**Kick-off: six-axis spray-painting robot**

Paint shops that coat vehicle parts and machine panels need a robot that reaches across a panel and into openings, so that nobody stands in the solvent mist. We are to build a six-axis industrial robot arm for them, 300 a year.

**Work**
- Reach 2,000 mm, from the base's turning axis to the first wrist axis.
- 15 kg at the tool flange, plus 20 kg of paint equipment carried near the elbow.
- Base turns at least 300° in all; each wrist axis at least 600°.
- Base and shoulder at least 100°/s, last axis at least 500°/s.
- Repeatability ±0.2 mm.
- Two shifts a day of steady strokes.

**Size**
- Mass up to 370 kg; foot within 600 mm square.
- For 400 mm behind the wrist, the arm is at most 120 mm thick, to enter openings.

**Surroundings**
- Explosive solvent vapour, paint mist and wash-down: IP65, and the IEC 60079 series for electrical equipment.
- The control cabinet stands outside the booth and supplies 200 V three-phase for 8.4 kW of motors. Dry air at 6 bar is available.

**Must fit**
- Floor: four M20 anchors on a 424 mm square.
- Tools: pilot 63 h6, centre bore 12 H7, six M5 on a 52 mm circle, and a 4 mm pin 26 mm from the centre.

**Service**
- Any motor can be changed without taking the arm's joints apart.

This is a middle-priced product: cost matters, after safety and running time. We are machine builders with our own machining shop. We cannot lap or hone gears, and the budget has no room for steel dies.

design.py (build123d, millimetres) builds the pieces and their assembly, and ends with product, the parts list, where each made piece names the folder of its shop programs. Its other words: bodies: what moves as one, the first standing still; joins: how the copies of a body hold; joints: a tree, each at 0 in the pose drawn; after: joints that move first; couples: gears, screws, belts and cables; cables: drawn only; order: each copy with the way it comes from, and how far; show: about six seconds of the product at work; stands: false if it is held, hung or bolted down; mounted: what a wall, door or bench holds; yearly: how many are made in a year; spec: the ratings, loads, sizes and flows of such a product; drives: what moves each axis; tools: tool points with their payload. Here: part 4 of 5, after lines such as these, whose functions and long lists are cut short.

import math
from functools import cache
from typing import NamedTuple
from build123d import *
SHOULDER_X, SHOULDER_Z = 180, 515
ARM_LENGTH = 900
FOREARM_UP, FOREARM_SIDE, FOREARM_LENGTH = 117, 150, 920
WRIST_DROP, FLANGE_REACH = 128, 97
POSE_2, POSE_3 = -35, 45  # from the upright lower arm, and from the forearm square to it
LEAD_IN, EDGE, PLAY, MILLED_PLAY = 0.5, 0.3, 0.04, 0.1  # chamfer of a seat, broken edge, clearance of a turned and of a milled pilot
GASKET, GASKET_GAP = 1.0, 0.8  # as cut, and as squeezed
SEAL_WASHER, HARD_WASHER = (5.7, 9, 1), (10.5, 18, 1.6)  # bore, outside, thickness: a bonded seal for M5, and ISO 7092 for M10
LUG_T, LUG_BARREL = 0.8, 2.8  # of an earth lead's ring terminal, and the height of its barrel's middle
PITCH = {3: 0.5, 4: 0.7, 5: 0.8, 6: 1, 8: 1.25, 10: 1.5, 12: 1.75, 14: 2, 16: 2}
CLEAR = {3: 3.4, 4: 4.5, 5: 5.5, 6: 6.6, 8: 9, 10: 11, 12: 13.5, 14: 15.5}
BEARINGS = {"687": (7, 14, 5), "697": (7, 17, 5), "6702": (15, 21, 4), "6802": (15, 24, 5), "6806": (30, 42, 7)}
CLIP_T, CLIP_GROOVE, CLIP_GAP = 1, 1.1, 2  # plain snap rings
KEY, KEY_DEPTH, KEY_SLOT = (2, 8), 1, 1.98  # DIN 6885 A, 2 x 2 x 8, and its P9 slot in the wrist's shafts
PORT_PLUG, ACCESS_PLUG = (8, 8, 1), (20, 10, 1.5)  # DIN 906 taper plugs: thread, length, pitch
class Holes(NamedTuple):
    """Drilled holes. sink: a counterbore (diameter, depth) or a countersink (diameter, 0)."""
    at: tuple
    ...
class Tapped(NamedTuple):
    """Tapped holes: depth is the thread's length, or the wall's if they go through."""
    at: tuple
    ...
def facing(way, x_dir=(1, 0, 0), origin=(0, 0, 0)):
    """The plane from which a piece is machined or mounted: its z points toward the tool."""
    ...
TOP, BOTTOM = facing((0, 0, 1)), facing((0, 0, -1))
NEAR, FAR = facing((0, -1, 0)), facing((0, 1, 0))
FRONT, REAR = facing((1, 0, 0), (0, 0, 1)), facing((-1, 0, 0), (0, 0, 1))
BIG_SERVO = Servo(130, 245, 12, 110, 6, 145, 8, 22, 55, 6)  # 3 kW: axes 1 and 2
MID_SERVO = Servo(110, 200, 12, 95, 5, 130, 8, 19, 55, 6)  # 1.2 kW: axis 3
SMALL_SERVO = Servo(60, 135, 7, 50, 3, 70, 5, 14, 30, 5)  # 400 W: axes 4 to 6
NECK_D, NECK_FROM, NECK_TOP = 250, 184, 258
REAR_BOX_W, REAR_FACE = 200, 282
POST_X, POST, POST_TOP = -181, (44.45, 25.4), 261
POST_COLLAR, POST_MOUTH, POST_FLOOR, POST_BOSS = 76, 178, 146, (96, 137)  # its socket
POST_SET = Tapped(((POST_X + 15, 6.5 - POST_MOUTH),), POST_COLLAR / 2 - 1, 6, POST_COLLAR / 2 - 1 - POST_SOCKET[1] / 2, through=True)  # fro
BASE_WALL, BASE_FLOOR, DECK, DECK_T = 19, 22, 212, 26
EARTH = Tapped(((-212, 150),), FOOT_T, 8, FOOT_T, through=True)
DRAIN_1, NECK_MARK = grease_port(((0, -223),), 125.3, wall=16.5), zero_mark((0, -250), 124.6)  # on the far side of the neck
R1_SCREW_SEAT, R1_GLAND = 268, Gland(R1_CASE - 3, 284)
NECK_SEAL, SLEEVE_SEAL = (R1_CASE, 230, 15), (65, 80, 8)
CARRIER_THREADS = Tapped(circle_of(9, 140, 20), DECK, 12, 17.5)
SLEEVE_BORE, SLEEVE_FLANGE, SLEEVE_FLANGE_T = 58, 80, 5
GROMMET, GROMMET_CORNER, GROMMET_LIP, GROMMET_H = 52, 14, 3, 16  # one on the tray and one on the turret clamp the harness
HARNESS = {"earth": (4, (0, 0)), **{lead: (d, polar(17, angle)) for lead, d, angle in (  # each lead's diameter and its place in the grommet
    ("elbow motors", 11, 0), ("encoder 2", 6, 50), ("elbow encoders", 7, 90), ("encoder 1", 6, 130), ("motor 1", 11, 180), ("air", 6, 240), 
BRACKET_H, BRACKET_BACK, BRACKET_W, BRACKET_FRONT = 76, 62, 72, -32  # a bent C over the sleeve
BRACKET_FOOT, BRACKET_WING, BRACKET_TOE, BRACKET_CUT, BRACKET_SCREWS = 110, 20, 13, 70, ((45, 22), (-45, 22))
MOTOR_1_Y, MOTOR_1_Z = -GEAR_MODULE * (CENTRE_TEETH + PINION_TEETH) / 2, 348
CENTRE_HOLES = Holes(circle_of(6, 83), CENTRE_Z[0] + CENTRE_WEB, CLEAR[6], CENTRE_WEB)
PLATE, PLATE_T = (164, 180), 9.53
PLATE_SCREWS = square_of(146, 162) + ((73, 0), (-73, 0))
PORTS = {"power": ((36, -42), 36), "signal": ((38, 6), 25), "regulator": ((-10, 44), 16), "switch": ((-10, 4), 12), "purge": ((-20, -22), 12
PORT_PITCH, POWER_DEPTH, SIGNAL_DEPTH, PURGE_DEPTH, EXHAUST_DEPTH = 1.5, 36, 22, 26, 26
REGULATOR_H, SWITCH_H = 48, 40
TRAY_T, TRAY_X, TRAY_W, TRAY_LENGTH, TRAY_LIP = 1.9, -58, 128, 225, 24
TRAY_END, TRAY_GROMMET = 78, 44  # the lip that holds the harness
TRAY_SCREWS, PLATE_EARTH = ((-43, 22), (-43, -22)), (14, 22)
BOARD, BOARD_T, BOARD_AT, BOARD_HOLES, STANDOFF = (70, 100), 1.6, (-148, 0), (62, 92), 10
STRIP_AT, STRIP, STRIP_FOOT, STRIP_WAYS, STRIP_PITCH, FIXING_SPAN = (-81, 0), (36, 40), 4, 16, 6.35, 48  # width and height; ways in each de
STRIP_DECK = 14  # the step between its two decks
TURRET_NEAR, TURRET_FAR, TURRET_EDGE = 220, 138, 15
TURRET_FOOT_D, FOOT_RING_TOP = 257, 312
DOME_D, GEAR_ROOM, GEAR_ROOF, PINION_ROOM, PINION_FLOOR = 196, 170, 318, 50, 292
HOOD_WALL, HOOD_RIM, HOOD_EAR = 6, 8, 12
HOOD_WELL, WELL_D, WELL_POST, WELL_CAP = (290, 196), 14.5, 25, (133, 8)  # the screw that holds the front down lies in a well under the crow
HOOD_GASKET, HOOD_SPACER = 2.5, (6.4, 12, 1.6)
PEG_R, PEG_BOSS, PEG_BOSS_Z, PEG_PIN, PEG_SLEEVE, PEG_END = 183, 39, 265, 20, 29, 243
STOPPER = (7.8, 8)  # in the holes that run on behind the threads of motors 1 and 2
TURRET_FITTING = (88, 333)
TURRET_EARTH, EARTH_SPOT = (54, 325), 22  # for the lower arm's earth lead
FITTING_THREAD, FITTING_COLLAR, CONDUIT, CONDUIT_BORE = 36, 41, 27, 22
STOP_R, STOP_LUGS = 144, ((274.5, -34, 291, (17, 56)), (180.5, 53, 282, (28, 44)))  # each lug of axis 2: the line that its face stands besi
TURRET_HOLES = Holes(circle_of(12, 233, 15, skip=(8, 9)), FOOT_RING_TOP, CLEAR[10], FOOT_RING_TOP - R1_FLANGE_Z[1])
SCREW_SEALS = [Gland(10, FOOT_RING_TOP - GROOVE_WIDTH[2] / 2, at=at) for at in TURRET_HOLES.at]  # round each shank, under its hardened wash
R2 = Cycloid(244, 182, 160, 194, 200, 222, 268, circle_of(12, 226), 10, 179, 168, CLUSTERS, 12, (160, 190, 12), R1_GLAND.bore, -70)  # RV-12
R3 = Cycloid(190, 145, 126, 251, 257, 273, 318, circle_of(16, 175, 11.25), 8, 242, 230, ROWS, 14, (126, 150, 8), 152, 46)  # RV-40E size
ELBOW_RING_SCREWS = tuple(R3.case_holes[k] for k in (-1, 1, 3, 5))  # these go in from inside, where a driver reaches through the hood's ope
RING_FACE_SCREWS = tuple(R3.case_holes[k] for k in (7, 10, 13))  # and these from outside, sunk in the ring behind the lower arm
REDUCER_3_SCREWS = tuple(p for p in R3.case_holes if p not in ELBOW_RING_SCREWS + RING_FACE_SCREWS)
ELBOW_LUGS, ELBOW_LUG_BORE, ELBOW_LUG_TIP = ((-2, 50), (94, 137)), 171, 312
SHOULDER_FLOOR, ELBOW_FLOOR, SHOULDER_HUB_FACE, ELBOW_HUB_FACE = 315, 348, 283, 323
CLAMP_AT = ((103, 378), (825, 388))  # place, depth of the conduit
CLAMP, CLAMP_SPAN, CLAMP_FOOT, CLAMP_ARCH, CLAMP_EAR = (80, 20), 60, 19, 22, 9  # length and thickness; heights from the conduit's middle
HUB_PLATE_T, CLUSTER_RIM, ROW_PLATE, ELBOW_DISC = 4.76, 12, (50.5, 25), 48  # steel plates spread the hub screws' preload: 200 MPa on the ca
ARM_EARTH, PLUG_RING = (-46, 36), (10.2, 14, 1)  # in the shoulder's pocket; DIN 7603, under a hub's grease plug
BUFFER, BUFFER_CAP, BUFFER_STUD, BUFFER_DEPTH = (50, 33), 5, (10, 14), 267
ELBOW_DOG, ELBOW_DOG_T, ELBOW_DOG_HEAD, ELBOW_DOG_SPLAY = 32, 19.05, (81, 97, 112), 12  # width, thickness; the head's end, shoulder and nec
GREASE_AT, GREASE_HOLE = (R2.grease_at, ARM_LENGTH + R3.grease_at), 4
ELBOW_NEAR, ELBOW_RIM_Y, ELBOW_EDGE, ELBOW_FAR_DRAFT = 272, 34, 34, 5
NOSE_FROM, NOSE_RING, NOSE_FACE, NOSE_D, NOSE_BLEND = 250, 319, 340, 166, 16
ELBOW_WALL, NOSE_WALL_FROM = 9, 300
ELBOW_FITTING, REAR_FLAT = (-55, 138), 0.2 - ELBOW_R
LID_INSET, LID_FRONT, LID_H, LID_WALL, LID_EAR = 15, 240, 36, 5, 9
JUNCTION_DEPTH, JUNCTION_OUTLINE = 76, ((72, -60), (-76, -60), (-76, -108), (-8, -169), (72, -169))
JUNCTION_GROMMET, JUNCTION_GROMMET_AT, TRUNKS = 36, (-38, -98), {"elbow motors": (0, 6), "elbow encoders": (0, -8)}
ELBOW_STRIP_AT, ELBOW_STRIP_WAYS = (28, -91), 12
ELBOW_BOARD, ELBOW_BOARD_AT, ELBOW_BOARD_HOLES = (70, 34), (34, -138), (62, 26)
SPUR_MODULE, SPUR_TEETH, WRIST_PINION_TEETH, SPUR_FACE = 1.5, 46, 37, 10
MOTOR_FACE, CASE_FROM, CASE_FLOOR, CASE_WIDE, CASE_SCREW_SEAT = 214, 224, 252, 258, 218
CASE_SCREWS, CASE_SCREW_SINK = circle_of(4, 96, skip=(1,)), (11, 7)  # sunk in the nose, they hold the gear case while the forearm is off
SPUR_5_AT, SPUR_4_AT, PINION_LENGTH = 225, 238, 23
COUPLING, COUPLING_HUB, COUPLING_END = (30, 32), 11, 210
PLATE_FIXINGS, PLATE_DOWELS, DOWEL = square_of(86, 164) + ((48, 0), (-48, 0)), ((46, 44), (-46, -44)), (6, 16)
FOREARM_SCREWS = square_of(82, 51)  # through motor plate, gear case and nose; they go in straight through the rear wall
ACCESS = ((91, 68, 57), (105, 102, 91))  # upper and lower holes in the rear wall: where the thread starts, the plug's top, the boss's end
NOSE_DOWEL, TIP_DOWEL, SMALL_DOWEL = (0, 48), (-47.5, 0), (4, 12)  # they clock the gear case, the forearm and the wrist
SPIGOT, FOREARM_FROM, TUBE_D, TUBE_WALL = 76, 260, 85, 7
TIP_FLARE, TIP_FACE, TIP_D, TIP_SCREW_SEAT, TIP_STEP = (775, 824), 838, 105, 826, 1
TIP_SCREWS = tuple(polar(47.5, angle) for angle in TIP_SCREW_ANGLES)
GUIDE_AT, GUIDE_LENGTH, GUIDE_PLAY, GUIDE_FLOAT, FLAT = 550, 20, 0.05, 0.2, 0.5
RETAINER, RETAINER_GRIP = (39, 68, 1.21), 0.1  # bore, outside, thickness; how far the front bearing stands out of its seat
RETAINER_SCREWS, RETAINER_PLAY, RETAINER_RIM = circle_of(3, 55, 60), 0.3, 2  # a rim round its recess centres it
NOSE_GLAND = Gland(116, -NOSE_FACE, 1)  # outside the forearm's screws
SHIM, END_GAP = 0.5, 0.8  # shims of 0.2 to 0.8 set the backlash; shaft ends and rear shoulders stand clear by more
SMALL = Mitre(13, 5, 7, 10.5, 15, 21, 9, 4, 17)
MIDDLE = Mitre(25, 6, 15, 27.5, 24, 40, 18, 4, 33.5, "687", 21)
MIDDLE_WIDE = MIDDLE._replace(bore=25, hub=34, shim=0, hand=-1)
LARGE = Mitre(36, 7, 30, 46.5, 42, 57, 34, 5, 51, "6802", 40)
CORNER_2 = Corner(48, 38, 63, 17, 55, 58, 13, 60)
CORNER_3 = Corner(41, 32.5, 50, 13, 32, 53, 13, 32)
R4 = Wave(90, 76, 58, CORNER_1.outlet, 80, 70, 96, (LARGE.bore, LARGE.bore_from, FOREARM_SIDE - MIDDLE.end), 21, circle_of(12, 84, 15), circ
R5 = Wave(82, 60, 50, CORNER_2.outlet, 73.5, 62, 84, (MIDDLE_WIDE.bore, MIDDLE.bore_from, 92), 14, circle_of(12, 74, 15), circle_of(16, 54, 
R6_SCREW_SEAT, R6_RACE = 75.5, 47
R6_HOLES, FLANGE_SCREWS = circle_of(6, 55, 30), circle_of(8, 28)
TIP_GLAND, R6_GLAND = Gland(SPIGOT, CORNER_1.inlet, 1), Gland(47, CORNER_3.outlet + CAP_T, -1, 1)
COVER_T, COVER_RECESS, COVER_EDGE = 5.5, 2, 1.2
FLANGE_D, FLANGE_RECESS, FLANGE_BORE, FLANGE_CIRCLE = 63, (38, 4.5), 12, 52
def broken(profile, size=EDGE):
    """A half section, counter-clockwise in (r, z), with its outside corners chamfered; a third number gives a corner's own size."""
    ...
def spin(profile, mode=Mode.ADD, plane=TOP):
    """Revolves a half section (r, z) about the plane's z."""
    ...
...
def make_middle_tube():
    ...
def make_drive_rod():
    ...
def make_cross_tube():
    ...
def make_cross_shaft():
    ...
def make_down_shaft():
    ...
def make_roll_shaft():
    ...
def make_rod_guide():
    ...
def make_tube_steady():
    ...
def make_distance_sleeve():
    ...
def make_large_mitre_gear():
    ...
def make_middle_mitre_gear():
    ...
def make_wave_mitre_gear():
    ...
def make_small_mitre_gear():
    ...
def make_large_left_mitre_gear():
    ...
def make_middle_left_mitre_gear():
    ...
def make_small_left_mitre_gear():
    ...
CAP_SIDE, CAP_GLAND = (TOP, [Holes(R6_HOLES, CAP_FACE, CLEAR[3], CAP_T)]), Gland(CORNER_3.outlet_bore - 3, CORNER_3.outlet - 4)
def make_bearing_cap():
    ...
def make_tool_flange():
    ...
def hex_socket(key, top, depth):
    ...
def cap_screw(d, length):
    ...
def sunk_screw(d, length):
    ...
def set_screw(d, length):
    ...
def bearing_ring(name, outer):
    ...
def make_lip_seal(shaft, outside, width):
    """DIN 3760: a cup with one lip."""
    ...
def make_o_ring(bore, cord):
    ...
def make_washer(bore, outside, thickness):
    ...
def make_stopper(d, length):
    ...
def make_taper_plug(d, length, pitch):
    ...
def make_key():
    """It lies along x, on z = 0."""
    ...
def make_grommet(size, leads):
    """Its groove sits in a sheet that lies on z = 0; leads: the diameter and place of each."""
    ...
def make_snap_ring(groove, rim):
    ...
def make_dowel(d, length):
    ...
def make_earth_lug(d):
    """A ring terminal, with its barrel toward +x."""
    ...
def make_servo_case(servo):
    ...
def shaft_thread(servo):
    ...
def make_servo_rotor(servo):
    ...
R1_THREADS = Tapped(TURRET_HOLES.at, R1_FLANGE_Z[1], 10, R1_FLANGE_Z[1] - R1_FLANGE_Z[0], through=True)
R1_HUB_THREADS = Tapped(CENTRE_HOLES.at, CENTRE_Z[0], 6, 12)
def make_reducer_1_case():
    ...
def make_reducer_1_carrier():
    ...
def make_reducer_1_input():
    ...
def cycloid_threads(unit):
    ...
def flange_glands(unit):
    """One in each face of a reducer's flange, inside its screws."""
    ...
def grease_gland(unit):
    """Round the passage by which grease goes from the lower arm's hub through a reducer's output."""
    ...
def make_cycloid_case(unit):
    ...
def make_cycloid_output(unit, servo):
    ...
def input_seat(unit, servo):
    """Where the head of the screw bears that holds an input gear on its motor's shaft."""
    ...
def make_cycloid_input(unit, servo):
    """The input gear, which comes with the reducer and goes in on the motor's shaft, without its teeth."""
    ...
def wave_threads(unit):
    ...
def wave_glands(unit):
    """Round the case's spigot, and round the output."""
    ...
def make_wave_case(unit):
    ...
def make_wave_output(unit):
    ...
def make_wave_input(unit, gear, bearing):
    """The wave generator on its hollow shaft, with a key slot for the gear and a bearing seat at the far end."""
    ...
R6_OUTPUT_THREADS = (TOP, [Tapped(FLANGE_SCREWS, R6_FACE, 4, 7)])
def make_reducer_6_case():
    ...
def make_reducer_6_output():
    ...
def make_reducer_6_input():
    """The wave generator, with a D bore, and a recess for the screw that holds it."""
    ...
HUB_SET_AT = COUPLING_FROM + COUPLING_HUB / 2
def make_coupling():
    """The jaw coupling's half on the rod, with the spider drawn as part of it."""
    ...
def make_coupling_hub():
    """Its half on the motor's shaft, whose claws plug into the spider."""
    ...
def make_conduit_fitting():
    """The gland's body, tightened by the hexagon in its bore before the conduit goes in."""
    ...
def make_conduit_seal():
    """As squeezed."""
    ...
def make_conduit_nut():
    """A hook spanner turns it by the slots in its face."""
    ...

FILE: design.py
def make_port_part(thread, length, body, height, bore=0):
    """A part that screws into a port: its thread points to -z, its body stands on z = 0."""
    with BuildPart() as part:
        boss(TOP, [(0, 0)], thread, -length, 0)
        with BuildSketch():
            RegularPolygon(body / 2, 6, major_radius=False)
        extrude(amount=min(height, 6))
        if height > 6:
            boss(TOP, [(0, 0)], body - 2, 6, height)
        if bore:
            boss(TOP, [(0, 0)], bore, -length, height, mode=Mode.SUBTRACT)
    return part.part


def make_grease_plug():
    with BuildPart() as part:
        spin(broken([(0, -8), (5, -8), (5, 0), (7, 0), (7, 3), (0, 3)], LEAD_IN))
        hex_socket(5, 3, 5)
    return part.part


def make_buffer():
    """Polyurethane, bonded between a plate with a stud and a hardened cap."""
    (d, length), (outside, height) = BUFFER_STUD, BUFFER
    r, cap = outside / 2, height - BUFFER_CAP
    return turned(broken([(0, -length), (d / 2, -length), (d / 2, 0), (r, 0), (r, cap - 1, 0), (r - 1, cap), (r, cap), (r, height, 1.5), (0, height)], LEAD_IN))


def make_terminal_strip(count):
    """Two decks of through ways, each with a terminal on either side, on a foot with two holes."""
    (width, height), length = STRIP, count * STRIP_PITCH + 4.4
    with BuildPart() as part:
        pad(TOP, [(0, 0)], (FIXING_SPAN + 10, 30), 3, 0, STRIP_FOOT)
        for deck, top in ((width, height - STRIP_DECK), (width / 2, height)):
            pad(TOP, [(0, 0)], (deck, length), 2, 0, top)
            ways = [(side * (deck / 2 - width / 8), (k - (count - 1) / 2) * STRIP_PITCH) for side in (1, -1) for k in range(count)]
            pad(TOP, ways, (width / 6, STRIP_PITCH - 1.5), 0, top - 6, top, mode=Mode.SUBTRACT)
        machine((TOP, [Holes(((FIXING_SPAN / 2, 0), (-FIXING_SPAN / 2, 0)), STRIP_FOOT, CLEAR[4], STRIP_FOOT)]))
    return part.part


def make_standoff():
    return turned(band(3, STANDOFF_SHANK, 0, STANDOFF))


def make_clinch_nut():
    return turned([(2, -0.9), (CLINCH_SHANK / 2, -0.9), (CLINCH_SHANK / 2, 0), (3.95, 0), (3.95, 2), (2, 2)])


# ================================================================ Places
def way(frame, x=0, y=0, z=1):
    """A direction of a frame, in the product's axes."""
    return [round(v, 6) for v in (frame * Pos(x, y, z)).position - frame.position]


def spot(frame, x=0, y=0, z=0):
    return [round(v, 3) for v in (frame * Pos(x, y, z)).position]


def at_each(frame, places, z):
    return [frame * Pos(x, y, z) for x, y in places]


def turned_round(frame, z=0):
    """The frame at z along it, looking back, with the same x."""
    return frame * Pos(0, 0, z) * Rot(180, 0, 0)


def corner_frame(apex, inlet, outlet):
    return ELBOW * facing(Vector(inlet).cross(Vector(outlet)), inlet, apex).location


def meshed(gear, teeth, leg):
    """The frame of the mitre gear on the other leg that meshes with this one."""
    mine, other = Plane(gear), Plane(leg)
    turn = other.z_dir.get_signed_angle(mine.x_dir, mine.z_dir)
    return facing(other.z_dir, mine.z_dir, mine.origin).location * Rot(0, 0, 180 / teeth - turn)


def radial(frame, z, r, turn=0):
    """A set screw whose top lies at r from the frame's axis."""
    return frame * Rot(0, 0, turn) * facing((1, 0, 0), (0, 0, 1), (r, 0, z)).location


def on_key(frame, gear, length, z=None):
    return radial(frame, z or gear.screw_at, key_top(gear.bore) + length)


def in_slot(frame, gear, z=None):
    return radial(frame, z or key_at(gear), gear.bore / 2 - KEY_DEPTH)


def plugged(body, frame, plane, features):
    """The plugs of a side's grease ports, each a little under the face."""
    return [(body, frame * plane.location * Pos(*at, f.top - LEAD_IN)) for f in features if isinstance(f, Tapped) for at in f.at]


HOME = Location()
ARM = Pos(SHOULDER_X, 0, SHOULDER_Z) * Rot(0, POSE_2, 0)
ELBOW = ARM * Pos(0, 0, ARM_LENGTH) * Rot(0, POSE_3, 0)
ARM_FACE, FORE = ARM * NEAR.location, ELBOW * NOSE.location
DRIVE_2, DRIVE_3 = SHOULDER.location, ELBOW * NEAR.location
WRIST_1 = corner_frame((FOREARM_LENGTH, -FOREARM_SIDE, FOREARM_UP), (-1, 0, 0), (0, 1, 0))
WRIST_2 = corner_frame((FOREARM_LENGTH, 0, FOREARM_UP), (0, -1, 0), (0, 0, -1))
WRIST_3 = corner_frame((FOREARM_LENGTH, 0, FOREARM_UP - WRIST_DROP), (0, 0, 1), (1, 0, 0))
AXIS_4, AXIS_5, AXIS_6 = (frame * OUTLET.location for frame in (WRIST_1, WRIST_2, WRIST_3))
INTO_2, INTO_3 = (frame * INLET.location for frame in (WRIST_2, WRIST_3))
OVALS = [frame * OVAL.location for frame in (WRIST_1, WRIST_2, WRIST_3)]

PANEL = REAR_SIDE.offset(REAR_FACE + GASKET_GAP).location
SHELF = PANEL * facing((1, 0, 0), (0, 0, 1), (TRAY_X, 0, 0)).location
CARD = SHELF * Pos(*BOARD_AT, STANDOFF)
PORT = {name: PANEL * Pos(*at, PLATE_T) for name, (at, _) in PORTS.items()}
HOOD, LID = SEAM.offset(HOOD_SPACER[2]).location, ELBOW * FAR.offset(GASKET_GAP - ELBOW_RIM_Y).location
SQUEEZE = Pos(0, 0, -(GASKET + GASKET_GAP) / 2)
FITTINGS = (NEAR.location * Pos(*TURRET_FITTING, TURRET_NEAR - 1), DRIVE_3 * Pos(*ELBOW_FITTING, ELBOW_NEAR - 1))
CLAMPS = [ARM_FACE * Pos(0, z, depth) for z, depth in CLAMP_AT]
DOG_3 = ARM * FAR.location * Pos(0, -ARM_LENGTH, -ELBOW_LUG_TIP)
BUFFERS = [ARM * plane.location * Pos(STOP_R, side * BUFFER_DEPTH, side * x) for plane, side, x in zip((FRONT, REAR), (1, -1), DOG_FLANKS)]
SHOULDER_PLATES = [ARM_FACE * Pos(0, 0, SHOULDER_FLOOR) * Rot(0, 0, turn) for turn in (0, 120, 240)]
ELBOW_PLATES = [ARM_FACE * Pos(0, ARM_LENGTH, ELBOW_FLOOR) * Rot(0, 0, turn) for turn in (0, 180)]
PLUG_RINGS = [ARM_FACE * Pos(0, z, floor) for z, floor in zip(GREASE_AT, (SHOULDER_FLOOR, ELBOW_FLOOR))]
BRACKET = facing((0, -1, 0), (0, 0, -1), (0, BRACKET_BACK, MOTOR_1_Z)).location
GROMMETS = (SHELF * REAR.location * Pos(TRAY_GROMMET, 0, TRAY_LENGTH - TRAY_T) * Rot(0, 0, -90), Pos(0, 0, MOTOR_1_Z + BRACKET_H - TRAY_T))
JUNCTION = ELBOW * FAR.offset(-JUNCTION_DEPTH).location
ELBOW_CARD, ELBOW_GROMMET = JUNCTION * Pos(*ELBOW_BOARD_AT, STANDOFF), JUNCTION * Pos(*JUNCTION_GROMMET_AT)
STRIPS = (SHELF * Pos(*STRIP_AT, TRAY_T), JUNCTION * Pos(*ELBOW_STRIP_AT, TRAY_T) * Rot(0, 0, 90))
STANDOFFS = at_each(SHELF, BOARD_SCREWS, 0) + at_each(JUNCTION, ELBOW_BOARD_SCREWS, 0)
CLINCH_NUTS = at_each(SHELF, STRIP_SCREWS, 0) + at_each(JUNCTION, ELBOW_STRIP_SCREWS, 0)

# Each reducer and gear room is filled at one port while the other stands open: Molywhite RE00 in axes 1 to 3, SK-1A in the wrist's gears and reducers
PORT_PLUGS = [*plugged("base", HOME, FAR, DRAIN_1), *plugged("turret", HOME, FAR, INLET_1), *plugged("turret", DRIVE_2, *OUTLET_2),
              *plugged("upper arm", ELBOW, BOTTOM, OUTLET_3), *plugged("upper arm", FORE, BOTTOM, CASE_PORTS),
              *(plug for body, frame, jig in zip(("upper arm", "first bend", "second bend"), (WRIST_1, WRIST_2, WRIST_3), CORNER_JIG.values()) for plug in plugged(body, frame, *jig[0]))]
CASE_PLUGS = (5, 6)  # the gear case is filled once its motors are in
ACCESS_PLUGS = [place for at, (_, top, _) in zip(ACCESS_AT, ACCESS) for place in at_each(ELBOW * TAIL.location, at, top)]
DOWELS = [*at_each(FORE, PLATE_DOWELS, CASE_FROM - DOWEL[1] / 2), *(FORE * Pos(*NOSE_DOWEL, z - DOWEL[1] / 2) for z in (NOSE_FACE, NOSE_WALL_FROM))]

CENTRE = Rot(0, 0, -90)
PINION_1 = Pos(0, MOTOR_1_Y, 0) * Rot(0, 0, -90)
MOTOR_1 = turned_round(Pos(0, MOTOR_1_Y, 0) * Rot(0, 0, 90), MOTOR_1_Z)
MOTOR_2, MOTOR_3 = DRIVE_2 * Pos(0, 0, R2.motor_face) * Rot(0, 0, 180), DRIVE_3 * Pos(0, 0, R3.motor_face)
MOTOR_4, MOTOR_5, MOTOR_6 = (FORE * Pos(*at, z) * Rot(0, 0, 180) for at, z in zip(WRIST_MOTORS, (MOTOR_FACE, MOTOR_FACE, SPACER_FROM)))
ROTOR_4, ROTOR_5 = (FORE * Pos(*at, MOTOR_FACE) * Rot(0, 0, -90 * side) for at, side in zip(WRIST_MOTORS, (1, -1)))
PILOT_RINGS = at_each(FORE, WRIST_MOTORS[:2], MOTOR_FACE)
PINION_4 = turned_round(ROTOR_4, SPUR_4_AT + SPUR_FACE - MOTOR_FACE)
PINION_5 = ROTOR_5 * Pos(0, 0, SPUR_5_AT - MOTOR_FACE)

# Each shaft's frame has its keys on +x, and starts at the apex of the gear that drives it
FORE_GEARS = turned_round(FORE, FOREARM_LENGTH)
WAVE_4, CROSS_5, CROSS_6 = (meshed(FORE_GEARS, gear.teeth, AXIS_4) for gear in (LARGE, MIDDLE, SMALL))
CROSS_5_END, CROSS_6_END = turned_round(CROSS_5, FOREARM_SIDE), turned_round(CROSS_6, FOREARM_SIDE)

WAVE_5, DOWN_6 = meshed(CROSS_5_END, MIDDLE.teeth, AXIS_5), meshed(CROSS_6_END, SMALL.teeth, AXIS_5)
DOWN_6_END = turned_round(DOWN_6, WRIST_DROP)
ROLL_6 = meshed(DOWN_6_END, SMALL.teeth, AXIS_6)
LARGE_GEARS, MIDDLE_GEARS = (FORE_GEARS, WAVE_4), (FORE_GEARS, CROSS_5, CROSS_5_END)
SMALL_GEARS = (FORE_GEARS, CROSS_6, CROSS_6_END, DOWN_6, DOWN_6_END, ROLL_6)
BEARINGS_6806 = [FORE * Pos(0, 0, z) for z in (FOREARM_END - TUBE_BEARING[2], FOREARM_FROM)]
BEARING_RETAINER = FORE * Pos(0, 0, FOREARM_END)
BEARINGS_6802 = [FORE_GEARS * Pos(0, 0, LARGE.bearing_at), FORE * Pos(0, 0, SPUR_4_AT), WAVE_4 * Pos(0, 0, LARGE.bearing_at), CROSS_5_END * Pos(0, 0, MIDDLE.end)]
BEARINGS_687 = [*(frame * Pos(0, 0, MIDDLE.bearing_at) for frame in (*MIDDLE_GEARS, WAVE_5)), FORE * Pos(0, 0, COUPLING_END), *(AXIS_6 * Pos(0, 0, z) for z in ROLL_BEARINGS)]
BEARING_697, STEADY_BEARING = AXIS_5 * Pos(0, 0, R5.shaft[2] - BEARINGS["697"][2]), FORE * Pos(0, 0, GUIDE_AT)

SHIMS = {gear.bore: [frame * Pos(0, 0, gear.end - SHIM) for frame in frames] for gear, frames in ((SMALL, SMALL_GEARS), (MIDDLE, MIDDLE_GEARS), (LARGE, LARGE_GEARS[:1]))}
STOPPERS = at_each(HOME, servo_holes(BIG_SERVO, 0, MOTOR_1_Y), GEAR_ROOF + 2) + at_each(DRIVE_2, servo_holes(BIG_SERVO), R2.rear - STOPPER[1] - 1.5)
HARD_WASHERS, SEAL_WASHERS = at_each(HOME, TURRET_HOLES.at, FOOT_RING_TOP), at_each(DRIVE_3, RING_FACE_SCREWS, RING_FACE_HOLES.top - RING_FACE_HOLES.sink[1])
INSIDE_2, INSIDE_3 = SHOULDER_INSIDE.location, ELBOW * FAR.location
EARTH_LUGS = [frame * Pos(*thread.at[0], thread.top) * Rot(0, 0, 180) for frame, thread in ((INSIDE_2, earth_thread(R2, BIG_SERVO)), (INSIDE_3, earth_thread(R3, MID_SERVO)))]
EARTH_LUGS += [EARTH_LUGS[0] * Pos(0, 0, LUG_T) * Rot(0, 0, 60), ARM_FACE * Pos(*ARM_EARTH, SHOULDER_FLOOR) * Rot(0, 0, -90),  # the turret's second, and both ends of the lower arm's lead
               NEAR.location * Pos(*TURRET_EARTH, TURRET_NEAR - 0.3) * Rot(0, 0, 100)]
PLATE_LUG, FOOT_EARTH, EARTH_WASHER = PANEL * Pos(*PLATE_EARTH) * Rot(180, 0, 0), Pos(*EARTH.at[0], EARTH.top), (8.4, 16, 1.6)

# What each O-ring seals: its body, frame and gland
SEALED = {
    "reducer 1": ("turret", HOME, R1_GLAND),
    **{f"turret screw {n}": ("turret", HOME, gland) for n, gland in enumerate(SCREW_SEALS, 1)},
    "motor 1": ("turret", HOME, MOTOR_1_GLAND),
    "motor 2": ("turret", INSIDE_2, motor_gland(R2, BIG_SERVO)),
    **{f"reducer 2 {side}": ("turret", DRIVE_2, gland) for side, gland in zip(("rear", "front"), flange_glands(R2))},
    "shoulder ring": ("turret", DRIVE_2, SHOULDER_GLAND),
    "grease 2": ("lower arm", ARM_FACE, grease_gland(R2)),
    "grease 3": ("lower arm", ARM * ARM_ELBOW.location, grease_gland(R3)),
    "motor 3": ("upper arm", INSIDE_3, motor_gland(R3, MID_SERVO)),
    **{f"reducer 3 {side}": ("upper arm", DRIVE_3, gland) for side, gland in zip(("rear", "front"), flange_glands(R3))},
    "elbow ring": ("upper arm", DRIVE_3, ELBOW_GLAND),
    "nose": ("upper arm", turned_round(FORE), NOSE_GLAND),
    "gear case": ("upper arm", FORE, CASE_GLAND),
    **{f"motor {n}": ("upper arm", ring, RING_GLAND) for n, ring in enumerate(PILOT_RINGS, 4)},
    **{name: ("upper arm", turned_round(FORE), gland) for name, gland in zip(("spacer", "motor 6"), SPACER_GLANDS)},
    "tip": ("upper arm", WRIST_1 * INLET.location, TIP_GLAND),
    "reducer 4 case": ("upper arm", AXIS_4, wave_glands(R4)[0]),
    "reducer 4 output": ("first bend", AXIS_4, wave_glands(R4)[1]),
    "reducer 5 case": ("first bend", AXIS_5, wave_glands(R5)[0]),
    "reducer 5 output": ("second bend", AXIS_5, wave_glands(R5)[1]),
    "cap": ("second bend", AXIS_6, CAP_GLAND),
    "reducer 6": ("second bend", AXIS_6, R6_GLAND),
    **{f"guide {side}": ("middle tube", FORE, gland) for side, gland in zip(("rear", "front"), GUIDE_GLANDS)},
    **{f"steady {side}": ("outer tube", FORE, gland) for side, gland in zip(("rear", "front"), STEADY_GLANDS)},
}

# Name: thread, length, and where each head bears. All are class 12.9; these and the set screws go in with medium thread-locker
SCREWS = {
    "Plate screw": (6, 20, at_each(PANEL, PLATE_SCREWS, PLATE_T)),
    "Tray screw": (4, 6, at_each(turned_round(PANEL), flipped(TRAY_SCREWS), TRAY_T)),
    "Strip screw": (4, 8, [nut * Pos(0, 0, TRAY_T + STRIP_FOOT) for nut in CLINCH_NUTS]),
    "Foot earth screw": (8, 16, [FOOT_EARTH * Pos(0, 0, EARTH_WASHER[2])]),
    "Plate earth screw": (4, 6, [PLATE_LUG * Pos(0, 0, LUG_T)]),
    "Earth screw": (6, 10, [EARTH_LUGS[k] * Pos(0, 0, LUG_T) for k in (2, 1, 3, 4)]),
    "Board screw": (3, 6, [standoff * Pos(0, 0, STANDOFF + BOARD_T) for standoff in STANDOFFS]),
    "Carrier screw": (12, 70, at_each(HOME, CARRIER_THREADS.at, R1_SCREW_SEAT)),
    "Centre gear screw": (6, 20, at_each(CENTRE, CENTRE_HOLES.at, CENTRE_HOLES.top)),
    "Turret screw": (10, 50, [washer * Pos(0, 0, HARD_WASHER[2]) for washer in HARD_WASHERS]),
    "Motor screw": (8, 25, [place for motor, servo in ((MOTOR_1, BIG_SERVO), (MOTOR_2, BIG_SERVO), (MOTOR_3, MID_SERVO)) for place in at_each(turned_round(motor), servo_holes(servo), servo.flange)]),
    "Shoulder ring screw": (10, 55, at_each(turned_round(DRIVE_2), flipped(R2.case_holes), -R2.wall)),
    "Bracket screw": (5, 10, at_each(HOME, BRACKET_SCREWS, MOTOR_1_Z + TRAY_T)),
    "Input gear screw": (6, 25, [frame * Pos(0, 0, input_seat(unit, servo)) for frame, unit, servo in ((DRIVE_2, R2, BIG_SERVO), (DRIVE_3, R3, MID_SERVO))]),
    "Shoulder screw": (12, 70, at_each(ARM_FACE, R2.output_holes, SHOULDER_FLOOR + HUB_PLATE_T)),  # at 70 kN each, friction holds 7,900 N m
    "Hood screw": (6, 25, at_each(HOOD, HOOD_AT, HOOD_EAR)),
    "Clamp screw": (6, 40, [place for clamp in CLAMPS for place in at_each(clamp, CLAMP_HOLES, CLAMP_EAR)]),
    "Dog screw": (8, 35, at_each(DOG_3, ELBOW_DOG_SIDE[1][0].at, ELBOW_DOG_T)),
    "Elbow screw": (14, 55, at_each(ARM_FACE, ELBOW_SCREWS, ELBOW_FLOOR + HUB_PLATE_T)),  # at 75 kN, 3,100
    "Reducer 3 screw": (8, 30, at_each(DRIVE_3, REDUCER_3_SCREWS, R3.flange_to)),
    "Elbow ring screw": (8, 40, at_each(turned_round(DRIVE_3), flipped(ELBOW_RING_SCREWS), -R3.wall)),
    "Ring face screw": (5, 40, [washer * Pos(0, 0, SEAL_WASHER[2]) for washer in SEAL_WASHERS]),
    "Junction screw": (5, 10, at_each(JUNCTION, JUNCTION_AT, TRAY_T)),
    "Case screw": (6, 45, at_each(FORE, CASE_SCREWS, NOSE_FACE - CASE_SCREW_SINK[1])),
    "Elbow hood screw": (5, 20, at_each(LID, LID_AT, LID_EAR)),
    "Forearm screw": (10, 140, at_each(turned_round(FORE), flipped(FOREARM_SCREWS), -CASE_SCREW_SEAT)),
    "Retainer screw": (4, 8, at_each(BEARING_RETAINER, RETAINER_SCREWS, RETAINER[2])),
    "Motor plate screw": (6, 20, at_each(turned_round(FORE), flipped(PLATE_FIXINGS), -MOTOR_FACE)),
    "Wrist motor screw": (5, 16, [place for motor in (MOTOR_4, MOTOR_5) for place in at_each(turned_round(motor), servo_holes(SMALL_SERVO), SMALL_SERVO.flange)]),
    "Spacer screw": (5, 70, at_each(turned_round(MOTOR_6), servo_holes(SMALL_SERVO), SMALL_SERVO.flange)),
    "Wrist screw": (5, 20, at_each(turned_round(FORE), flipped(TIP_SCREWS), -TIP_SCREW_SEAT)),
    "Reducer 4 screw": (3, 20, at_each(AXIS_4, R4.flange_holes, R4.flange_to)),
    "Output 4 screw": (3, 14, at_each(turned_round(INTO_2), R4.output_holes, CORNER_2.inlet_wall - CORNER_2.inlet)),
    "Reducer 5 screw": (3, 20, at_each(AXIS_5, R5.flange_holes, R5.flange_to)),
    "Output 5 screw": (3, 12, at_each(turned_round(INTO_3), R5.output_holes, CORNER_3.inlet_wall - CORNER_3.inlet)),
    "End screw": (3, 8, [AXIS_6 * Pos(0, 0, WAVE_6_SEAT + END_WASHER[2])]),
    "Reducer 6 screw": (3, 30, at_each(AXIS_6, R6_HOLES, R6_SCREW_SEAT)),
    "Flange screw": (4, 12, at_each(AXIS_6, FLANGE_SCREWS, FLANGE_REACH - FLANGE_RECESS[1] - 4)),
}
COVER_SCREWS = [place for frame, corner in zip(OVALS, CORNER_SIDES) for place in at_each(frame, oval_screws(corner), GASKET_GAP + COVER_T)]
SET_SCREWS_4 = [*(on_key(frame, SMALL, 4) for frame in SMALL_GEARS), *(on_key(frame, MIDDLE, 4) for frame in MIDDLE_GEARS), on_key(WAVE_5, MIDDLE_WIDE, 4),
                on_key(FORE, MIDDLE, 4, MIDDLE_SET_AT), on_key(FORE, SMALL, 4, ROD_SET_AT), radial(FORE, HUB_SET_AT, SMALL_SERVO.shaft / 2 + 4, 180)]
SET_SCREWS_5 = [*(on_key(frame, LARGE, 5) for frame in LARGE_GEARS), on_key(FORE, LARGE, 5, OUTER_SET_AT),
                *(radial(frame, SPUR_FACE + 6, SMALL_SERVO.shaft / 2 + 5, 180) for frame in (PINION_4, PINION_5))]
KEYS = [  # the shaft that each lies in, and its place: first those under the M4 set screws, then those under the M5
    *((shaft, in_slot(frame, SMALL)) for shaft, frame in zip(("Drive rod", "Cross shaft", "Cross shaft", "Down shaft", "Down shaft", "Roll shaft"), SMALL_GEARS)),
    *((shaft, in_slot(frame, MIDDLE)) for shaft, frame in zip(("Middle tube", "Cross tube", "Cross tube"), MIDDLE_GEARS)),
    ("Reducer 5 input", in_slot(WAVE_5, MIDDLE_WIDE)), ("Middle tube", in_slot(FORE, MIDDLE, MIDDLE_KEY_AT)), ("Drive rod", in_slot(FORE, SMALL, ROD_SET_AT)),
    *((shaft, in_slot(frame, LARGE)) for shaft, frame in zip(("Outer tube", "Reducer 4 input"), LARGE_GEARS)), ("Outer tube", in_slot(FORE, LARGE, OUTER_KEY_AT))]
SET_SCREWS_6 = [radial(PINION_1, PINION_Z[2] - 9, BIG_SERVO.shaft / 2 + 6, 180), FAR.location * Pos(*POST_SET.at[0], POST[1] / 2 + 6)]


def screws(name):
    d, length, places = SCREWS[name]
    return [place * cap_screw(d, length) for place in places]


def o_rings(bore, cord=2):
    return [frame * Pos(*g.at, (g.z + g.floor) / 2) * make_o_ring(bore, cord) for _, frame, g in SEALED.values() if (g.bore, g.cord) == (bore, cord)]


def snap_rings(*clips):
    return [FORE * Pos(0, 0, clip.z) * make_snap_ring(clip.groove, clip.rim) for clip in clips]


def shims(gear):
    return copies(SHIMS[gear.bore], make_washer(gear.bore + 0.1, gear.shim, SHIM))


def copies(places, piece):
    return [place * piece for place in places]


if __name__ == "__main__":
    assembly = Compound(children=[
        HOME * make_base(),  # Base-1
        Pos(POST_X, 0, POST_FLOOR) * make_stop_post(),  # Stop post-1
        FOOT_EARTH * make_washer(*EARTH_WASHER),  # Earth washer-1
        *screws("Foot earth screw"),  # Foot earth screw
        PANEL * SQUEEZE * make_plate_gasket(),  # Plate gasket-1
        PANEL * make_connector_plate(),  # Connector plate-1
        *screws("Plate screw"),  # Plate screw
        PORT["power"] * make_port_part(PORTS["power"][1], POWER_DEPTH, 44, 26),  # Power connector-1
        PORT["signal"] * make_port_part(PORTS["signal"][1], SIGNAL_DEPTH, 30, 20),  # Signal connector-1
        PORT["purge"] * make_port_part(PORTS["purge"][1], PURGE_DEPTH, 17, 14),  # Purge connector-1
        PORT["exhaust"] * make_port_part(PORTS["exhaust"][1], EXHAUST_DEPTH, 27, 14, 10),  # Exhaust valve-1
        turned_round(PORT["regulator"], -PLATE_T) * make_port_part(PORTS["regulator"][1], 22, 32, REGULATOR_H, 6),  # Air regulator-1
        turned_round(PORT["switch"], -PLATE_T) * make_port_part(PORTS["switch"][1], 10, 27, SWITCH_H),  # Pressure switch-1
        PLATE_LUG * make_earth_lug(4),  # Earth lug M4-1
        *screws("Plate earth screw"),  # Plate earth screw
        SHELF * make_tray(),  # Tray-1
        *screws("Tray screw"),  # Tray screw
        *copies(STANDOFFS, make_standoff()),  # Standoff
        *copies(map(turned_round, CLINCH_NUTS), make_clinch_nut()),  # Clinch nut
        STRIPS[0] * make_terminal_strip(STRIP_WAYS),  # Terminal strip-1
        *screws("Strip screw"),  # Strip screw
        CARD * make_encoder_board(),  # Encoder board-1
        *screws("Board screw"),  # Board screw
        Pos(0, 0, DECK - SLEEVE_FLANGE_T) * make_cable_sleeve(),  # Cable sleeve-1
        BRACKET * make_harness_bracket(),  # Harness bracket-1
        *screws("Bracket screw"),  # Bracket screw
        *copies(GROMMETS, make_grommet(GROMMET, HARNESS.values())),  # Cable grommet
        *copies((place for _, place in PORT_PLUGS), make_taper_plug(*PORT_PLUG)),  # Port plug
        turned_round(HOME, NECK_TOP) * make_lip_seal(*NECK_SEAL),  # Neck seal-1
        HOME * make_reducer_1_carrier(),  # Reducer 1 carrier-1
        HOME * make_reducer_1_case(),  # Reducer 1 case-1
        CENTRE * make_reducer_1_input(),  # Reducer 1 input-1
        *screws("Carrier screw"),  # Carrier screw
        CENTRE * make_centre_gear(),  # Centre gear-1
        *screws("Centre gear screw"),  # Centre gear screw
        HOME * make_turret(),  # Turret-1
        *copies(STOPPERS, make_stopper(*STOPPER)),  # Stopper
        *copies(HARD_WASHERS, make_washer(*HARD_WASHER)),  # Hardened washer
        *screws("Turret screw"),  # Turret screw
        *copies(EARTH_LUGS, make_earth_lug(6)),  # Earth lug M6
        *screws("Earth screw"),  # Earth screw
        turned_round(HOME, MOTOR_1_Z - 1) * make_lip_seal(*SLEEVE_SEAL),  # Sleeve seal-1
        Pos(PEG_R, 0, PEG_BOSS_Z) * make_stop_peg(),  # Stop peg-1
        Pos(PEG_R, 0, PEG_BOSS_Z) * make_peg_sleeve(),  # Peg sleeve-1
        *copies((MOTOR_1, MOTOR_2), make_servo_case(BIG_SERVO)),  # Large motor
        *copies((MOTOR_1 * Rot(0, 0, 180), MOTOR_2), make_servo_rotor(BIG_SERVO)),  # Large rotor
        PINION_1 * make_turret_pinion(),  # Turret pinion-1
        *copies(SET_SCREWS_6, set_screw(6, 6)),  # Set screw M6
        *screws("Motor screw"),  # Motor screw
        *screws("Input gear screw"),  # Input gear screw
        DRIVE_2 * make_cycloid_case(R2),  # Reducer 2 case-1
        ARM_FACE * make_cycloid_output(R2, BIG_SERVO),  # Reducer 2 output-1
        DRIVE_2 * Rot(0, 0, 180) * make_cycloid_input(R2, BIG_SERVO),  # Reducer 2 input-1
        DRIVE_2 * make_shoulder_ring(),  # Shoulder ring-1
        turned_round(DRIVE_2, R2.face) * make_lip_seal(*R2.seal),  # Shoulder seal-1
        *screws("Shoulder ring screw"),  # Shoulder ring screw
        HOOD * Pos(0, 0, -(HOOD_GASKET + HOOD_SPACER[2]) / 2) * make_turret_gasket(),  # Turret gasket-1
        *copies(at_each(SEAM.location, HOOD_AT, 0), make_washer(*HOOD_SPACER)),  # Hood washer
        HOOD * make_turret_hood(),  # Turret hood-1
        *screws("Hood screw"),  # Hood screw
        HOOD * Pos(*WELL_AT, WELL_CAP[0] - WELL_CAP[1]) * make_stopper(WELL_D + 0.4, WELL_CAP[1]),  # Well cap-1
        *copies(FITTINGS, make_conduit_fitting()),  # Conduit fitting
        *copies(FITTINGS, make_conduit_seal()),  # Conduit seal
        *copies(FITTINGS, make_conduit_nut()),  # Conduit nut
        ARM * make_lower_arm(),  # Lower arm-1
        *copies(SHOULDER_PLATES, make_shoulder_plate()),  # Shoulder plate
        *copies(ELBOW_PLATES, make_elbow_plate()),  # Elbow plate
        *screws("Shoulder screw"),  # Shoulder screw
        *screws("Elbow screw"),  # Elbow screw
        *copies(PLUG_RINGS, make_washer(*PLUG_RING)),  # Plug ring
        *copies((ring * Pos(0, 0, PLUG_RING[2]) for ring in PLUG_RINGS), make_grease_plug()),  # Grease plug
        *copies(BUFFERS, make_buffer()),  # Stop buffer
        DOG_3 * make_elbow_dog(),  # Elbow dog-1
        *screws("Dog screw"),  # Dog screw
        *copies(CLAMPS, make_clamp_base()),  # Clamp base
        CLAMPS[0] * make_grip_cap(),  # Grip cap-1
        CLAMPS[1] * make_clamp_cap(),  # Clamp cap-1
        *screws("Clamp screw"),  # Clamp screw
        ELBOW * make_elbow_housing(),  # Elbow housing-1
        DRIVE_3 * make_cycloid_case(R3),  # Reducer 3 case-1
        ARM * ARM_ELBOW.location * make_cycloid_output(R3, MID_SERVO),  # Reducer 3 output-1
        DRIVE_3 * make_cycloid_input(R3, MID_SERVO),  # Reducer 3 input-1
        *screws("Reducer 3 screw"),  # Reducer 3 screw
        DRIVE_3 * make_elbow_ring(),  # Elbow ring-1
        turned_round(DRIVE_3, R3.face) * make_lip_seal(*R3.seal),  # Elbow seal-1
        *screws("Elbow ring screw"),  # Elbow ring screw

        *copies(SEAL_WASHERS, make_washer(*SEAL_WASHER)),  # Seal washer M5
        *screws("Ring face screw"),  # Ring face screw
        MOTOR_3 * make_servo_case(MID_SERVO),  # Elbow motor-1
        MOTOR_3 * make_servo_rotor(MID_SERVO),  # Elbow rotor-1
        JUNCTION * make_junction_plate(),  # Junction plate-1
        *screws("Junction screw"),  # Junction screw
        ELBOW_GROMMET * make_grommet(JUNCTION_GROMMET, [(HARNESS[lead][0], at) for lead, at in TRUNKS.items()]),  # Elbow grommet-1
        STRIPS[1] * make_terminal_strip(ELBOW_STRIP_WAYS),  # Elbow terminal strip-1
        ELBOW_CARD * make_elbow_board(),  # Elbow board-1
        LID * SQUEEZE * make_elbow_gasket(),  # Elbow gasket-1
        LID * make_elbow_hood(),  # Elbow hood-1
        *screws("Elbow hood screw"),  # Elbow hood screw
        FORE * make_gear_case(),  # Gear case-1
        *screws("Case screw"),  # Case screw
        *copies(DOWELS, make_dowel(*DOWEL)),  # Dowel
        FORE * Pos(*TIP_DOWEL, TIP_FACE - SMALL_DOWEL[1] / 2) * make_dowel(*SMALL_DOWEL),  # Small dowel-1
        FORE * make_motor_plate(),  # Motor plate-1
        FORE * make_motor_spacer(),  # Motor spacer-1
        *screws("Motor plate screw"),  # Motor plate screw
        *copies((MOTOR_4, MOTOR_5, MOTOR_6), make_servo_case(SMALL_SERVO)),  # Wrist motor
        *copies((ROTOR_4, ROTOR_5, FORE * Pos(0, 0, SPACER_FROM)), make_servo_rotor(SMALL_SERVO)),  # Wrist rotor
        *copies(PILOT_RINGS, make_pilot_ring()),  # Pilot ring
        *screws("Wrist motor screw"),  # Wrist motor screw
        *screws("Spacer screw"),  # Spacer screw
        *copies((PINION_4, PINION_5), make_wrist_pinion()),  # Wrist pinion
        FORE * make_outer_spur_gear(),  # Outer spur gear-1
        FORE * make_middle_spur_gear(),  # Middle spur gear-1
        FORE * make_coupling(),  # Coupling-1
        FORE * make_coupling_hub(),  # Coupling hub-1
        FORE * make_forearm(),  # Forearm-1
        *screws("Forearm screw"),  # Forearm screw
        *copies(ACCESS_PLUGS, make_taper_plug(*ACCESS_PLUG)),  # Access plug
        FORE * make_outer_tube(),  # Outer tube-1
        FORE * make_middle_tube(),  # Middle tube-1
        FORE * make_drive_rod(),  # Drive rod-1
        FORE * make_rod_guide(),  # Rod guide-1
        *snap_rings(*ROD_CLIPS),  # Rod snap ring
        FORE * make_tube_steady(),  # Tube steady-1
        *snap_rings(TUBE_CLIP),  # Tube snap ring
        *snap_rings(STEADY_CLIP),  # Steady snap ring
        STEADY_BEARING * bearing_ring("6702", False),  # Inner ring 6702-1
        STEADY_BEARING * bearing_ring("6702", True),  # Outer ring 6702-1
        *copies(BEARINGS_6806, bearing_ring("6806", False)),  # Inner ring 6806
        *copies(BEARINGS_6806, bearing_ring("6806", True)),  # Outer ring 6806
        BEARING_RETAINER * make_bearing_retainer(),  # Bearing retainer-1
        *screws("Retainer screw"),  # Retainer screw
        *copies(BEARINGS_6802, bearing_ring("6802", False)),  # Inner ring 6802
        *copies(BEARINGS_6802, bearing_ring("6802", True)),  # Outer ring 6802
        *copies(BEARINGS_687, bearing_ring("687", False)),  # Inner ring 687
        *copies(BEARINGS_687, bearing_ring("687", True)),  # Outer ring 687
        BEARING_697 * bearing_ring("697", False),  # Inner ring 697-1
        BEARING_697 * bearing_ring("697", True),  # Outer ring 697-1
        *copies(LARGE_GEARS[::2], make_large_mitre_gear()),  # Large mitre gear
        *copies(LARGE_GEARS[1::2], make_large_left_mitre_gear()),  # Large left mitre gear
        *copies(MIDDLE_GEARS[::2], make_middle_mitre_gear()),  # Middle mitre gear
        *copies(MIDDLE_GEARS[1::2], make_middle_left_mitre_gear()),  # Middle left mitre gear
        WAVE_5 * make_wave_mitre_gear(),  # Wave mitre gear-1
        *copies(SMALL_GEARS[::2], make_small_mitre_gear()),  # Small mitre gear
        *copies(SMALL_GEARS[1::2], make_small_left_mitre_gear()),  # Small left mitre gear
        *shims(LARGE),  # Large shim
        *shims(MIDDLE),  # Middle shim
        *shims(SMALL),  # Small shim
        *copies((place for _, place in KEYS), make_key()),  # Key
        *copies(SET_SCREWS_4, set_screw(4, 4)),  # Set screw M4
        *copies(SET_SCREWS_5, set_screw(5, 5)),  # Set screw M5
        WRIST_1 * make_wrist_housing_1(),  # Wrist housing 1-1
        *screws("Wrist screw"),  # Wrist screw
        AXIS_4 * make_wave_case(R4),  # Reducer 4 case-1
        AXIS_4 * make_wave_output(R4),  # Reducer 4 output-1
        WAVE_4 * make_wave_input(R4, LARGE, "6802"),  # Reducer 4 input-1
        *screws("Reducer 4 screw"),  # Reducer 4 screw
        CROSS_5 * make_cross_tube(),  # Cross tube-1
        CROSS_6 * make_cross_shaft(),  # Cross shaft-1
        WRIST_2 * make_wrist_housing_2(),  # Wrist housing 2-1
        *screws("Output 4 screw"),  # Output 4 screw
        AXIS_5 * make_wave_case(R5),  # Reducer 5 case-1
        AXIS_5 * make_wave_output(R5),  # Reducer 5 output-1
        WAVE_5 * make_wave_input(R5, MIDDLE_WIDE, "697"),  # Reducer 5 input-1
        *screws("Reducer 5 screw"),  # Reducer 5 screw
        DOWN_6 * make_down_shaft(),  # Down shaft-1
        DOWN_6 * make_distance_sleeve(),  # Distance sleeve-1
        WRIST_3 * make_wrist_housing_3(),  # Wrist housing 3-1
        *screws("Output 5 screw"),  # Output 5 screw
        AXIS_6 * make_bearing_cap(),  # Bearing cap-1
        ROLL_6 * make_roll_shaft(),  # Roll shaft-1
        AXIS_6 * make_reducer_6_case(),  # Reducer 6 case-1
        AXIS_6 * make_reducer_6_output(),  # Reducer 6 output-1
        ROLL_6 * make_reducer_6_input(),  # Reducer 6 input-1
        AXIS_6 * Pos(0, 0, WAVE_6_SEAT) * make_washer(*END_WASHER),  # End washer-1
        *screws("End screw"),  # End screw
        *screws("Reducer 6 screw"),  # Reducer 6 screw
        AXIS_6 * make_tool_flange(),  # Tool flange-1
        *screws("Flange screw"),  # Flange screw
        OVALS[0] * Pos(0, 0, GASKET_GAP) * SQUEEZE * make_oval_gasket_1(),  # Oval gasket 1-1
        OVALS[1] * Pos(0, 0, GASKET_GAP) * SQUEEZE * make_oval_gasket_2(),  # Oval gasket 2-1
        OVALS[2] * Pos(0, 0, GASKET_GAP) * SQUEEZE * make_oval_gasket_3(),  # Oval gasket 3-1
        OVALS[0] * Pos(0, 0, GASKET_GAP) * make_oval_cover_1(),  # Oval cover 1-1
        OVALS[1] * Pos(0, 0, GASKET_GAP) * make_oval_cover_2(),  # Oval cover 2-1
        OVALS[2] * Pos(0, 0, GASKET_GAP) * make_oval_cover_3(),  # Oval cover 3-1
        *copies(COVER_SCREWS, sunk_screw(3, 12)),  # Cover screw
        *o_rings(241),  # O-ring 241x2
        *o_rings(197),  # O-ring 197x2
        *o_rings(187),  # O-ring 187x2
        *o_rings(152),  # O-ring 152x2
        *o_rings(116),  # O-ring 116x2
        *o_rings(110),  # O-ring 110x2
        *o_rings(95),  # O-ring 95x2
        *o_rings(76),  # O-ring 76x2
        *o_rings(73),  # O-ring 73x2
        *o_rings(67),  # O-ring 67x2
        *o_rings(59),  # O-ring 59x2
        *o_rings(57),  # O-ring 57x2
        *o_rings(56),  # O-ring 56x2
        *o_rings(50, 1),  # O-ring 50x1
        *o_rings(47, 1),  # O-ring 47x1
        *o_rings(29),  # O-ring 29x2
        *o_rings(22.5),  # O-ring 22.5x2
        *o_rings(10),  # O-ring 10x2
        *o_rings(10, 1),  # O-ring 10x1
        *o_rings(6),  # O-ring 6x2
    ])


# ================================================================ Product
WHITE, BLACK = "#eceef2 paint", "black paint"
IRON, CAST, BAR, GEAR_STEEL, SHAFT_STEEL, RUBBER = "ductile iron", "aluminium A356", "aluminium 6061-T6", "case-hardening steel 16MnCr5", "alloy steel 42CrMo4", "rubber FKM"
MADE = {
    (IRON, BLACK): ("Base",),
    (IRON, WHITE): ("Turret",),
    (CAST, WHITE): ("Turret hood", "Lower arm", "Elbow housing", "Elbow hood", "Forearm", "Wrist housing 1", "Wrist housing 2", "Wrist housing 3"),
    (BAR, WHITE): ("Oval cover 1", "Oval cover 2", "Oval cover 3"),
    (BAR, "aluminium"): ("Gear case", "Motor plate", "Motor spacer", "Pilot ring", "Tube steady"),
    (BAR, BLACK): ("Bearing cap", "Clamp base", "Clamp cap", "Grip cap"),
    ("steel C45", WHITE): ("Shoulder ring",),
    ("aluminium 7075-T6", WHITE): ("Elbow ring",),
    ("steel C45", "blackened steel"): ("Tool flange", "Cable sleeve"),
    ("steel C45", "zinc steel"): ("Shoulder plate", "Elbow plate"),
    (SHAFT_STEEL, "zinc steel"): ("Stop peg",),
    ("mild steel S235", BLACK): ("Connector plate", "Stop post"),
    ("structural steel S355", WHITE): ("Elbow dog",),
    ("galvanised steel DX51D", "zinc steel"): ("Tray", "Harness bracket", "Junction plate"),
    (GEAR_STEEL, "steel"): ("Centre gear", "Turret pinion", "Wrist pinion", "Outer spur gear", "Middle spur gear", "Large mitre gear", "Middle mitre gear", "Wave mitre gear", "Small mitre gear",
                            "Large left mitre gear", "Middle left mitre gear", "Small left mitre gear"),
    (SHAFT_STEEL, "steel"): ("Outer tube", "Middle tube", "Drive rod", "Cross tube", "Cross shaft", "Down shaft", "Roll shaft", "Distance sleeve"),
    ("sintered bronze", "bronze"): ("Rod guide",),
    ("TPU", "white plastic"): ("Peg sleeve",),
    ("foam", "light grey rubber"): ("Turret gasket",),
    (RUBBER, "light grey rubber"): ("Plate gasket", "Elbow gasket", "Oval gasket 1", "Oval gasket 2", "Oval gasket 3"),
    ("FR4", "green"): ("Encoder board", "Elbow board"),
    ("steel DC01", "steel"): ("Bearing retainer",),
}


def threads_of(plane, features):
    return [{"male": False, "d": f.d, "pitch": f.pitch, "from": spot(plane.location, *at, f.top), "to": spot(plane.location, *at, f.top - f.depth)} for f in features for at in f.at]


def bought(name, grams, finish="steel", material="steel", **more):
    return {"bought": name, "grams": grams, "finish": finish, "material": material, **more}


def steel_ring(bore, outside, thickness):
    """Its grams."""
    return round(math.pi / 4 * (outside**2 - bore**2) * thickness * 0.00785, 2)


def stud(d, length, pitch=PORT_PITCH):
    return [{"male": True, "d": d, "pitch": pitch, "from": [0, 0, 0], "to": [0, 0, -length]}]


def lip_seal(sizes, grams):
    return bought("lip seal DIN 3760 {} x {} x {} FKM".format(*sizes), grams, "black rubber", RUBBER)


PLANNED = {"Turret": {"threads": threads_of(BOTTOM, [PEG_SEAT])}, "Stop peg": {"threads": [{"male": True, "d": PEG_THREAD[0], "pitch": PITCH[PEG_THREAD[0]], "from": [0, 0, PEG_RELIEF[1]], "to": [0, 0, PEG_THREAD[1]]}]}}
# Each motor sheds its loss, 200 W at most, through its flange into its casting: the purged rooms have no vents
SERVO = "AC servo motor 200 V {}, with shaft seal, 24 V brake and 17-bit multi-turn absolute encoder that counts without a cell"
LARGE_MOTOR, ELBOW_MOTOR, WRIST_MOTOR = (SERVO.format(rating) for rating in ("3 kW, 9.55 N m at 3000 rpm, top speed 4500", "1.2 kW, 4 N m at 3000 rpm, top speed 4500", "400 W, 1.27 N m at 3000 rpm, top speed 6000"))
REDUCER = {1: "hollow cycloidal reducer RV-120C size, 36.75:1", 2: "cycloidal reducer RV-125N size, 161:1", 3: "cycloidal reducer RV-40E size, 121:1",
           4: "hollow strain wave reducer SHG-20 size, 50:1", 5: "hollow strain wave reducer SHG-17 size, 50:1", 6: "strain wave reducer CSD-17 size, 50:1"}
CONDUIT_GLAND = f"flush cable gland M{FITTING_THREAD} for braided conduit {CONDUIT}, IP67, Ex e, brass, with strain relief seal and nut, which bonds the braid"
BOUGHT = {
    **{name: {"bought": f"ISO4762 M{d}x{length}", "finish": "blackened steel" if name in ("Clamp screw", "Flange screw", "Reducer 5 screw") else "zinc steel"} for name, (d, length, _) in SCREWS.items()},
    "Cover screw": {"bought": "ISO10642 M3x12", "finish": WHITE},
    **{f"Set screw M{d}": {"bought": f"ISO4026 M{d}x{length}"} for d, length in ((4, 4), (5, 5), (6, 6))},
    **{f"{ring} ring {name}": bought("ball bearing {}-2RS C3, {} x {} x {}".format(name, *BEARINGS[name]), grams)
       for name, masses in (("687", (0.9, 2.1)), ("697", (1.5, 3.8)), ("6802", (2.4, 4.6)), ("6806", (9, 17)), ("6702", (1.2, 2.1))) for ring, grams in zip(("Inner", "Outer"), masses)},
    **{f"O-ring {g.bore}x{g.cord}": {"bought": f"ORING {g.bore}x{g.cord}", "material": RUBBER, "finish": "black rubber"} for _, _, g in SEALED.values()},
    "Seal washer M5": bought("bonded seal washer {} x {} x {}, steel with FKM lip".format(*SEAL_WASHER), steel_ring(*SEAL_WASHER), "zinc steel"),
    "Hardened washer": bought("washer ISO 7092, {} x {} x {}, 300 HV".format(*HARD_WASHER), steel_ring(*HARD_WASHER), "zinc steel"),
    "End washer": bought("heavy washer DIN 7349, {} x {} x {}, 200 HV".format(*END_WASHER), steel_ring(*END_WASHER), "zinc steel"),
    **{f"{name} snap ring": bought(f"plain snap ring for a groove of {clip.groove} x {CLIP_GROOVE}", steel_ring(*sorted(clip[:2]), CLIP_T), material="spring steel", flexible=True)
       for name, clip in (("Rod", ROD_CLIPS[0]), ("Tube", TUBE_CLIP), ("Steady", STEADY_CLIP))},
    **{f"{name} shim": bought(f"shim ring {gear.bore} x {gear.shim} x {SHIM}, from a set of 0.2 to 0.8", steel_ring(gear.bore, gear.shim, SHIM)) for name, gear in (("Large", LARGE), ("Middle", MIDDLE), ("Small", SMALL))},
    **{f"Earth lug M{d}": bought(f"toothed ring terminal M{d}, tinned copper, for 4 mm2", grams, "steel", "copper") for d, grams in ((4, 1.5), (6, 1.8))},
    "Earth washer": {"bought": "ISO7089 M8", "finish": "zinc steel"},
    "Hood washer": {"bought": "ISO7089 M6", "finish": "zinc steel"},
    **{name: {"bought": "ISO2338 {}x{}".format(*sizes)} for name, sizes in (("Dowel", DOWEL), ("Small dowel", SMALL_DOWEL))},
    "Key": bought("parallel key DIN 6885 A {0} x {0} x {1}".format(*KEY), 0.24),
    "Stopper": bought("FKM stopper {} x {}".format(*STOPPER), 0.7, "black rubber", RUBBER),
    "Well cap": bought(f"FKM stopper {WELL_D + 0.4} x {WELL_CAP[1]}", 2.5, "white rubber", RUBBER),
    **{name: bought(f"slit multi-hole strain relief grommet {size} x {size} x {GROMMET_H}, NBR, drilled to order for the cables that it clamps", grams, "black rubber", "rubber NBR")
       for name, size, grams in (("Cable grommet", GROMMET, 48), ("Elbow grommet", JUNCTION_GROMMET, 25))},
    "Standoff": {"bought": f"STANDOFF M3x{STANDOFF}"},
    "Clinch nut": {"bought": "CLINCH M4"},
    "Large motor": bought(LARGE_MOTOR, 10500, BLACK),
    "Large rotor": bought(LARGE_MOTOR, 3000, threads=threads_of(TOP, [shaft_thread(BIG_SERVO)])),
    "Elbow motor": bought(ELBOW_MOTOR, 5200, BLACK),
    "Elbow rotor": bought(ELBOW_MOTOR, 1500, threads=threads_of(TOP, [shaft_thread(MID_SERVO)])),
    "Wrist motor": bought(WRIST_MOTOR, 1400, BLACK),
    "Wrist rotor": bought(WRIST_MOTOR, 350),
    "Reducer 1 carrier": bought(REDUCER[1], 9500),
    "Reducer 1 case": bought(REDUCER[1], 8800, WHITE, threads=threads_of(TOP, [R1_THREADS])),
    "Reducer 1 input": bought(REDUCER[1], 1000, threads=threads_of(TOP, [R1_HUB_THREADS])),
    "Reducer 2 case": bought(REDUCER[2], 6400),
    "Reducer 2 output": bought(REDUCER[2], 10500, threads=threads_of(TOP, [cycloid_threads(R2)])),
    "Reducer 2 input": bought(REDUCER[2], 500),
    "Reducer 3 case": bought(REDUCER[3], 3200),
    "Reducer 3 output": bought(REDUCER[3], 5700, threads=threads_of(TOP, [cycloid_threads(R3)])),
    "Reducer 3 input": bought(REDUCER[3], 400),
    "Reducer 4 case": bought(REDUCER[4], 580, WHITE),
    "Reducer 4 output": bought(REDUCER[4], 560, threads=threads_of(TOP, [wave_threads(R4)])),
    "Reducer 4 input": bought(REDUCER[4], 240),
    "Reducer 5 case": bought(REDUCER[5], 420, "blackened steel"),
    "Reducer 5 output": bought(REDUCER[5], 380, "blackened steel", threads=threads_of(TOP, [wave_threads(R5)])),
    "Reducer 5 input": bought(REDUCER[5], 200),
    "Reducer 6 case": bought(REDUCER[6], 240, "blackened steel"),
    "Reducer 6 output": bought(REDUCER[6], 140, "blackened steel", threads=threads_of(*R6_OUTPUT_THREADS)),
    "Reducer 6 input": bought(REDUCER[6], 80),
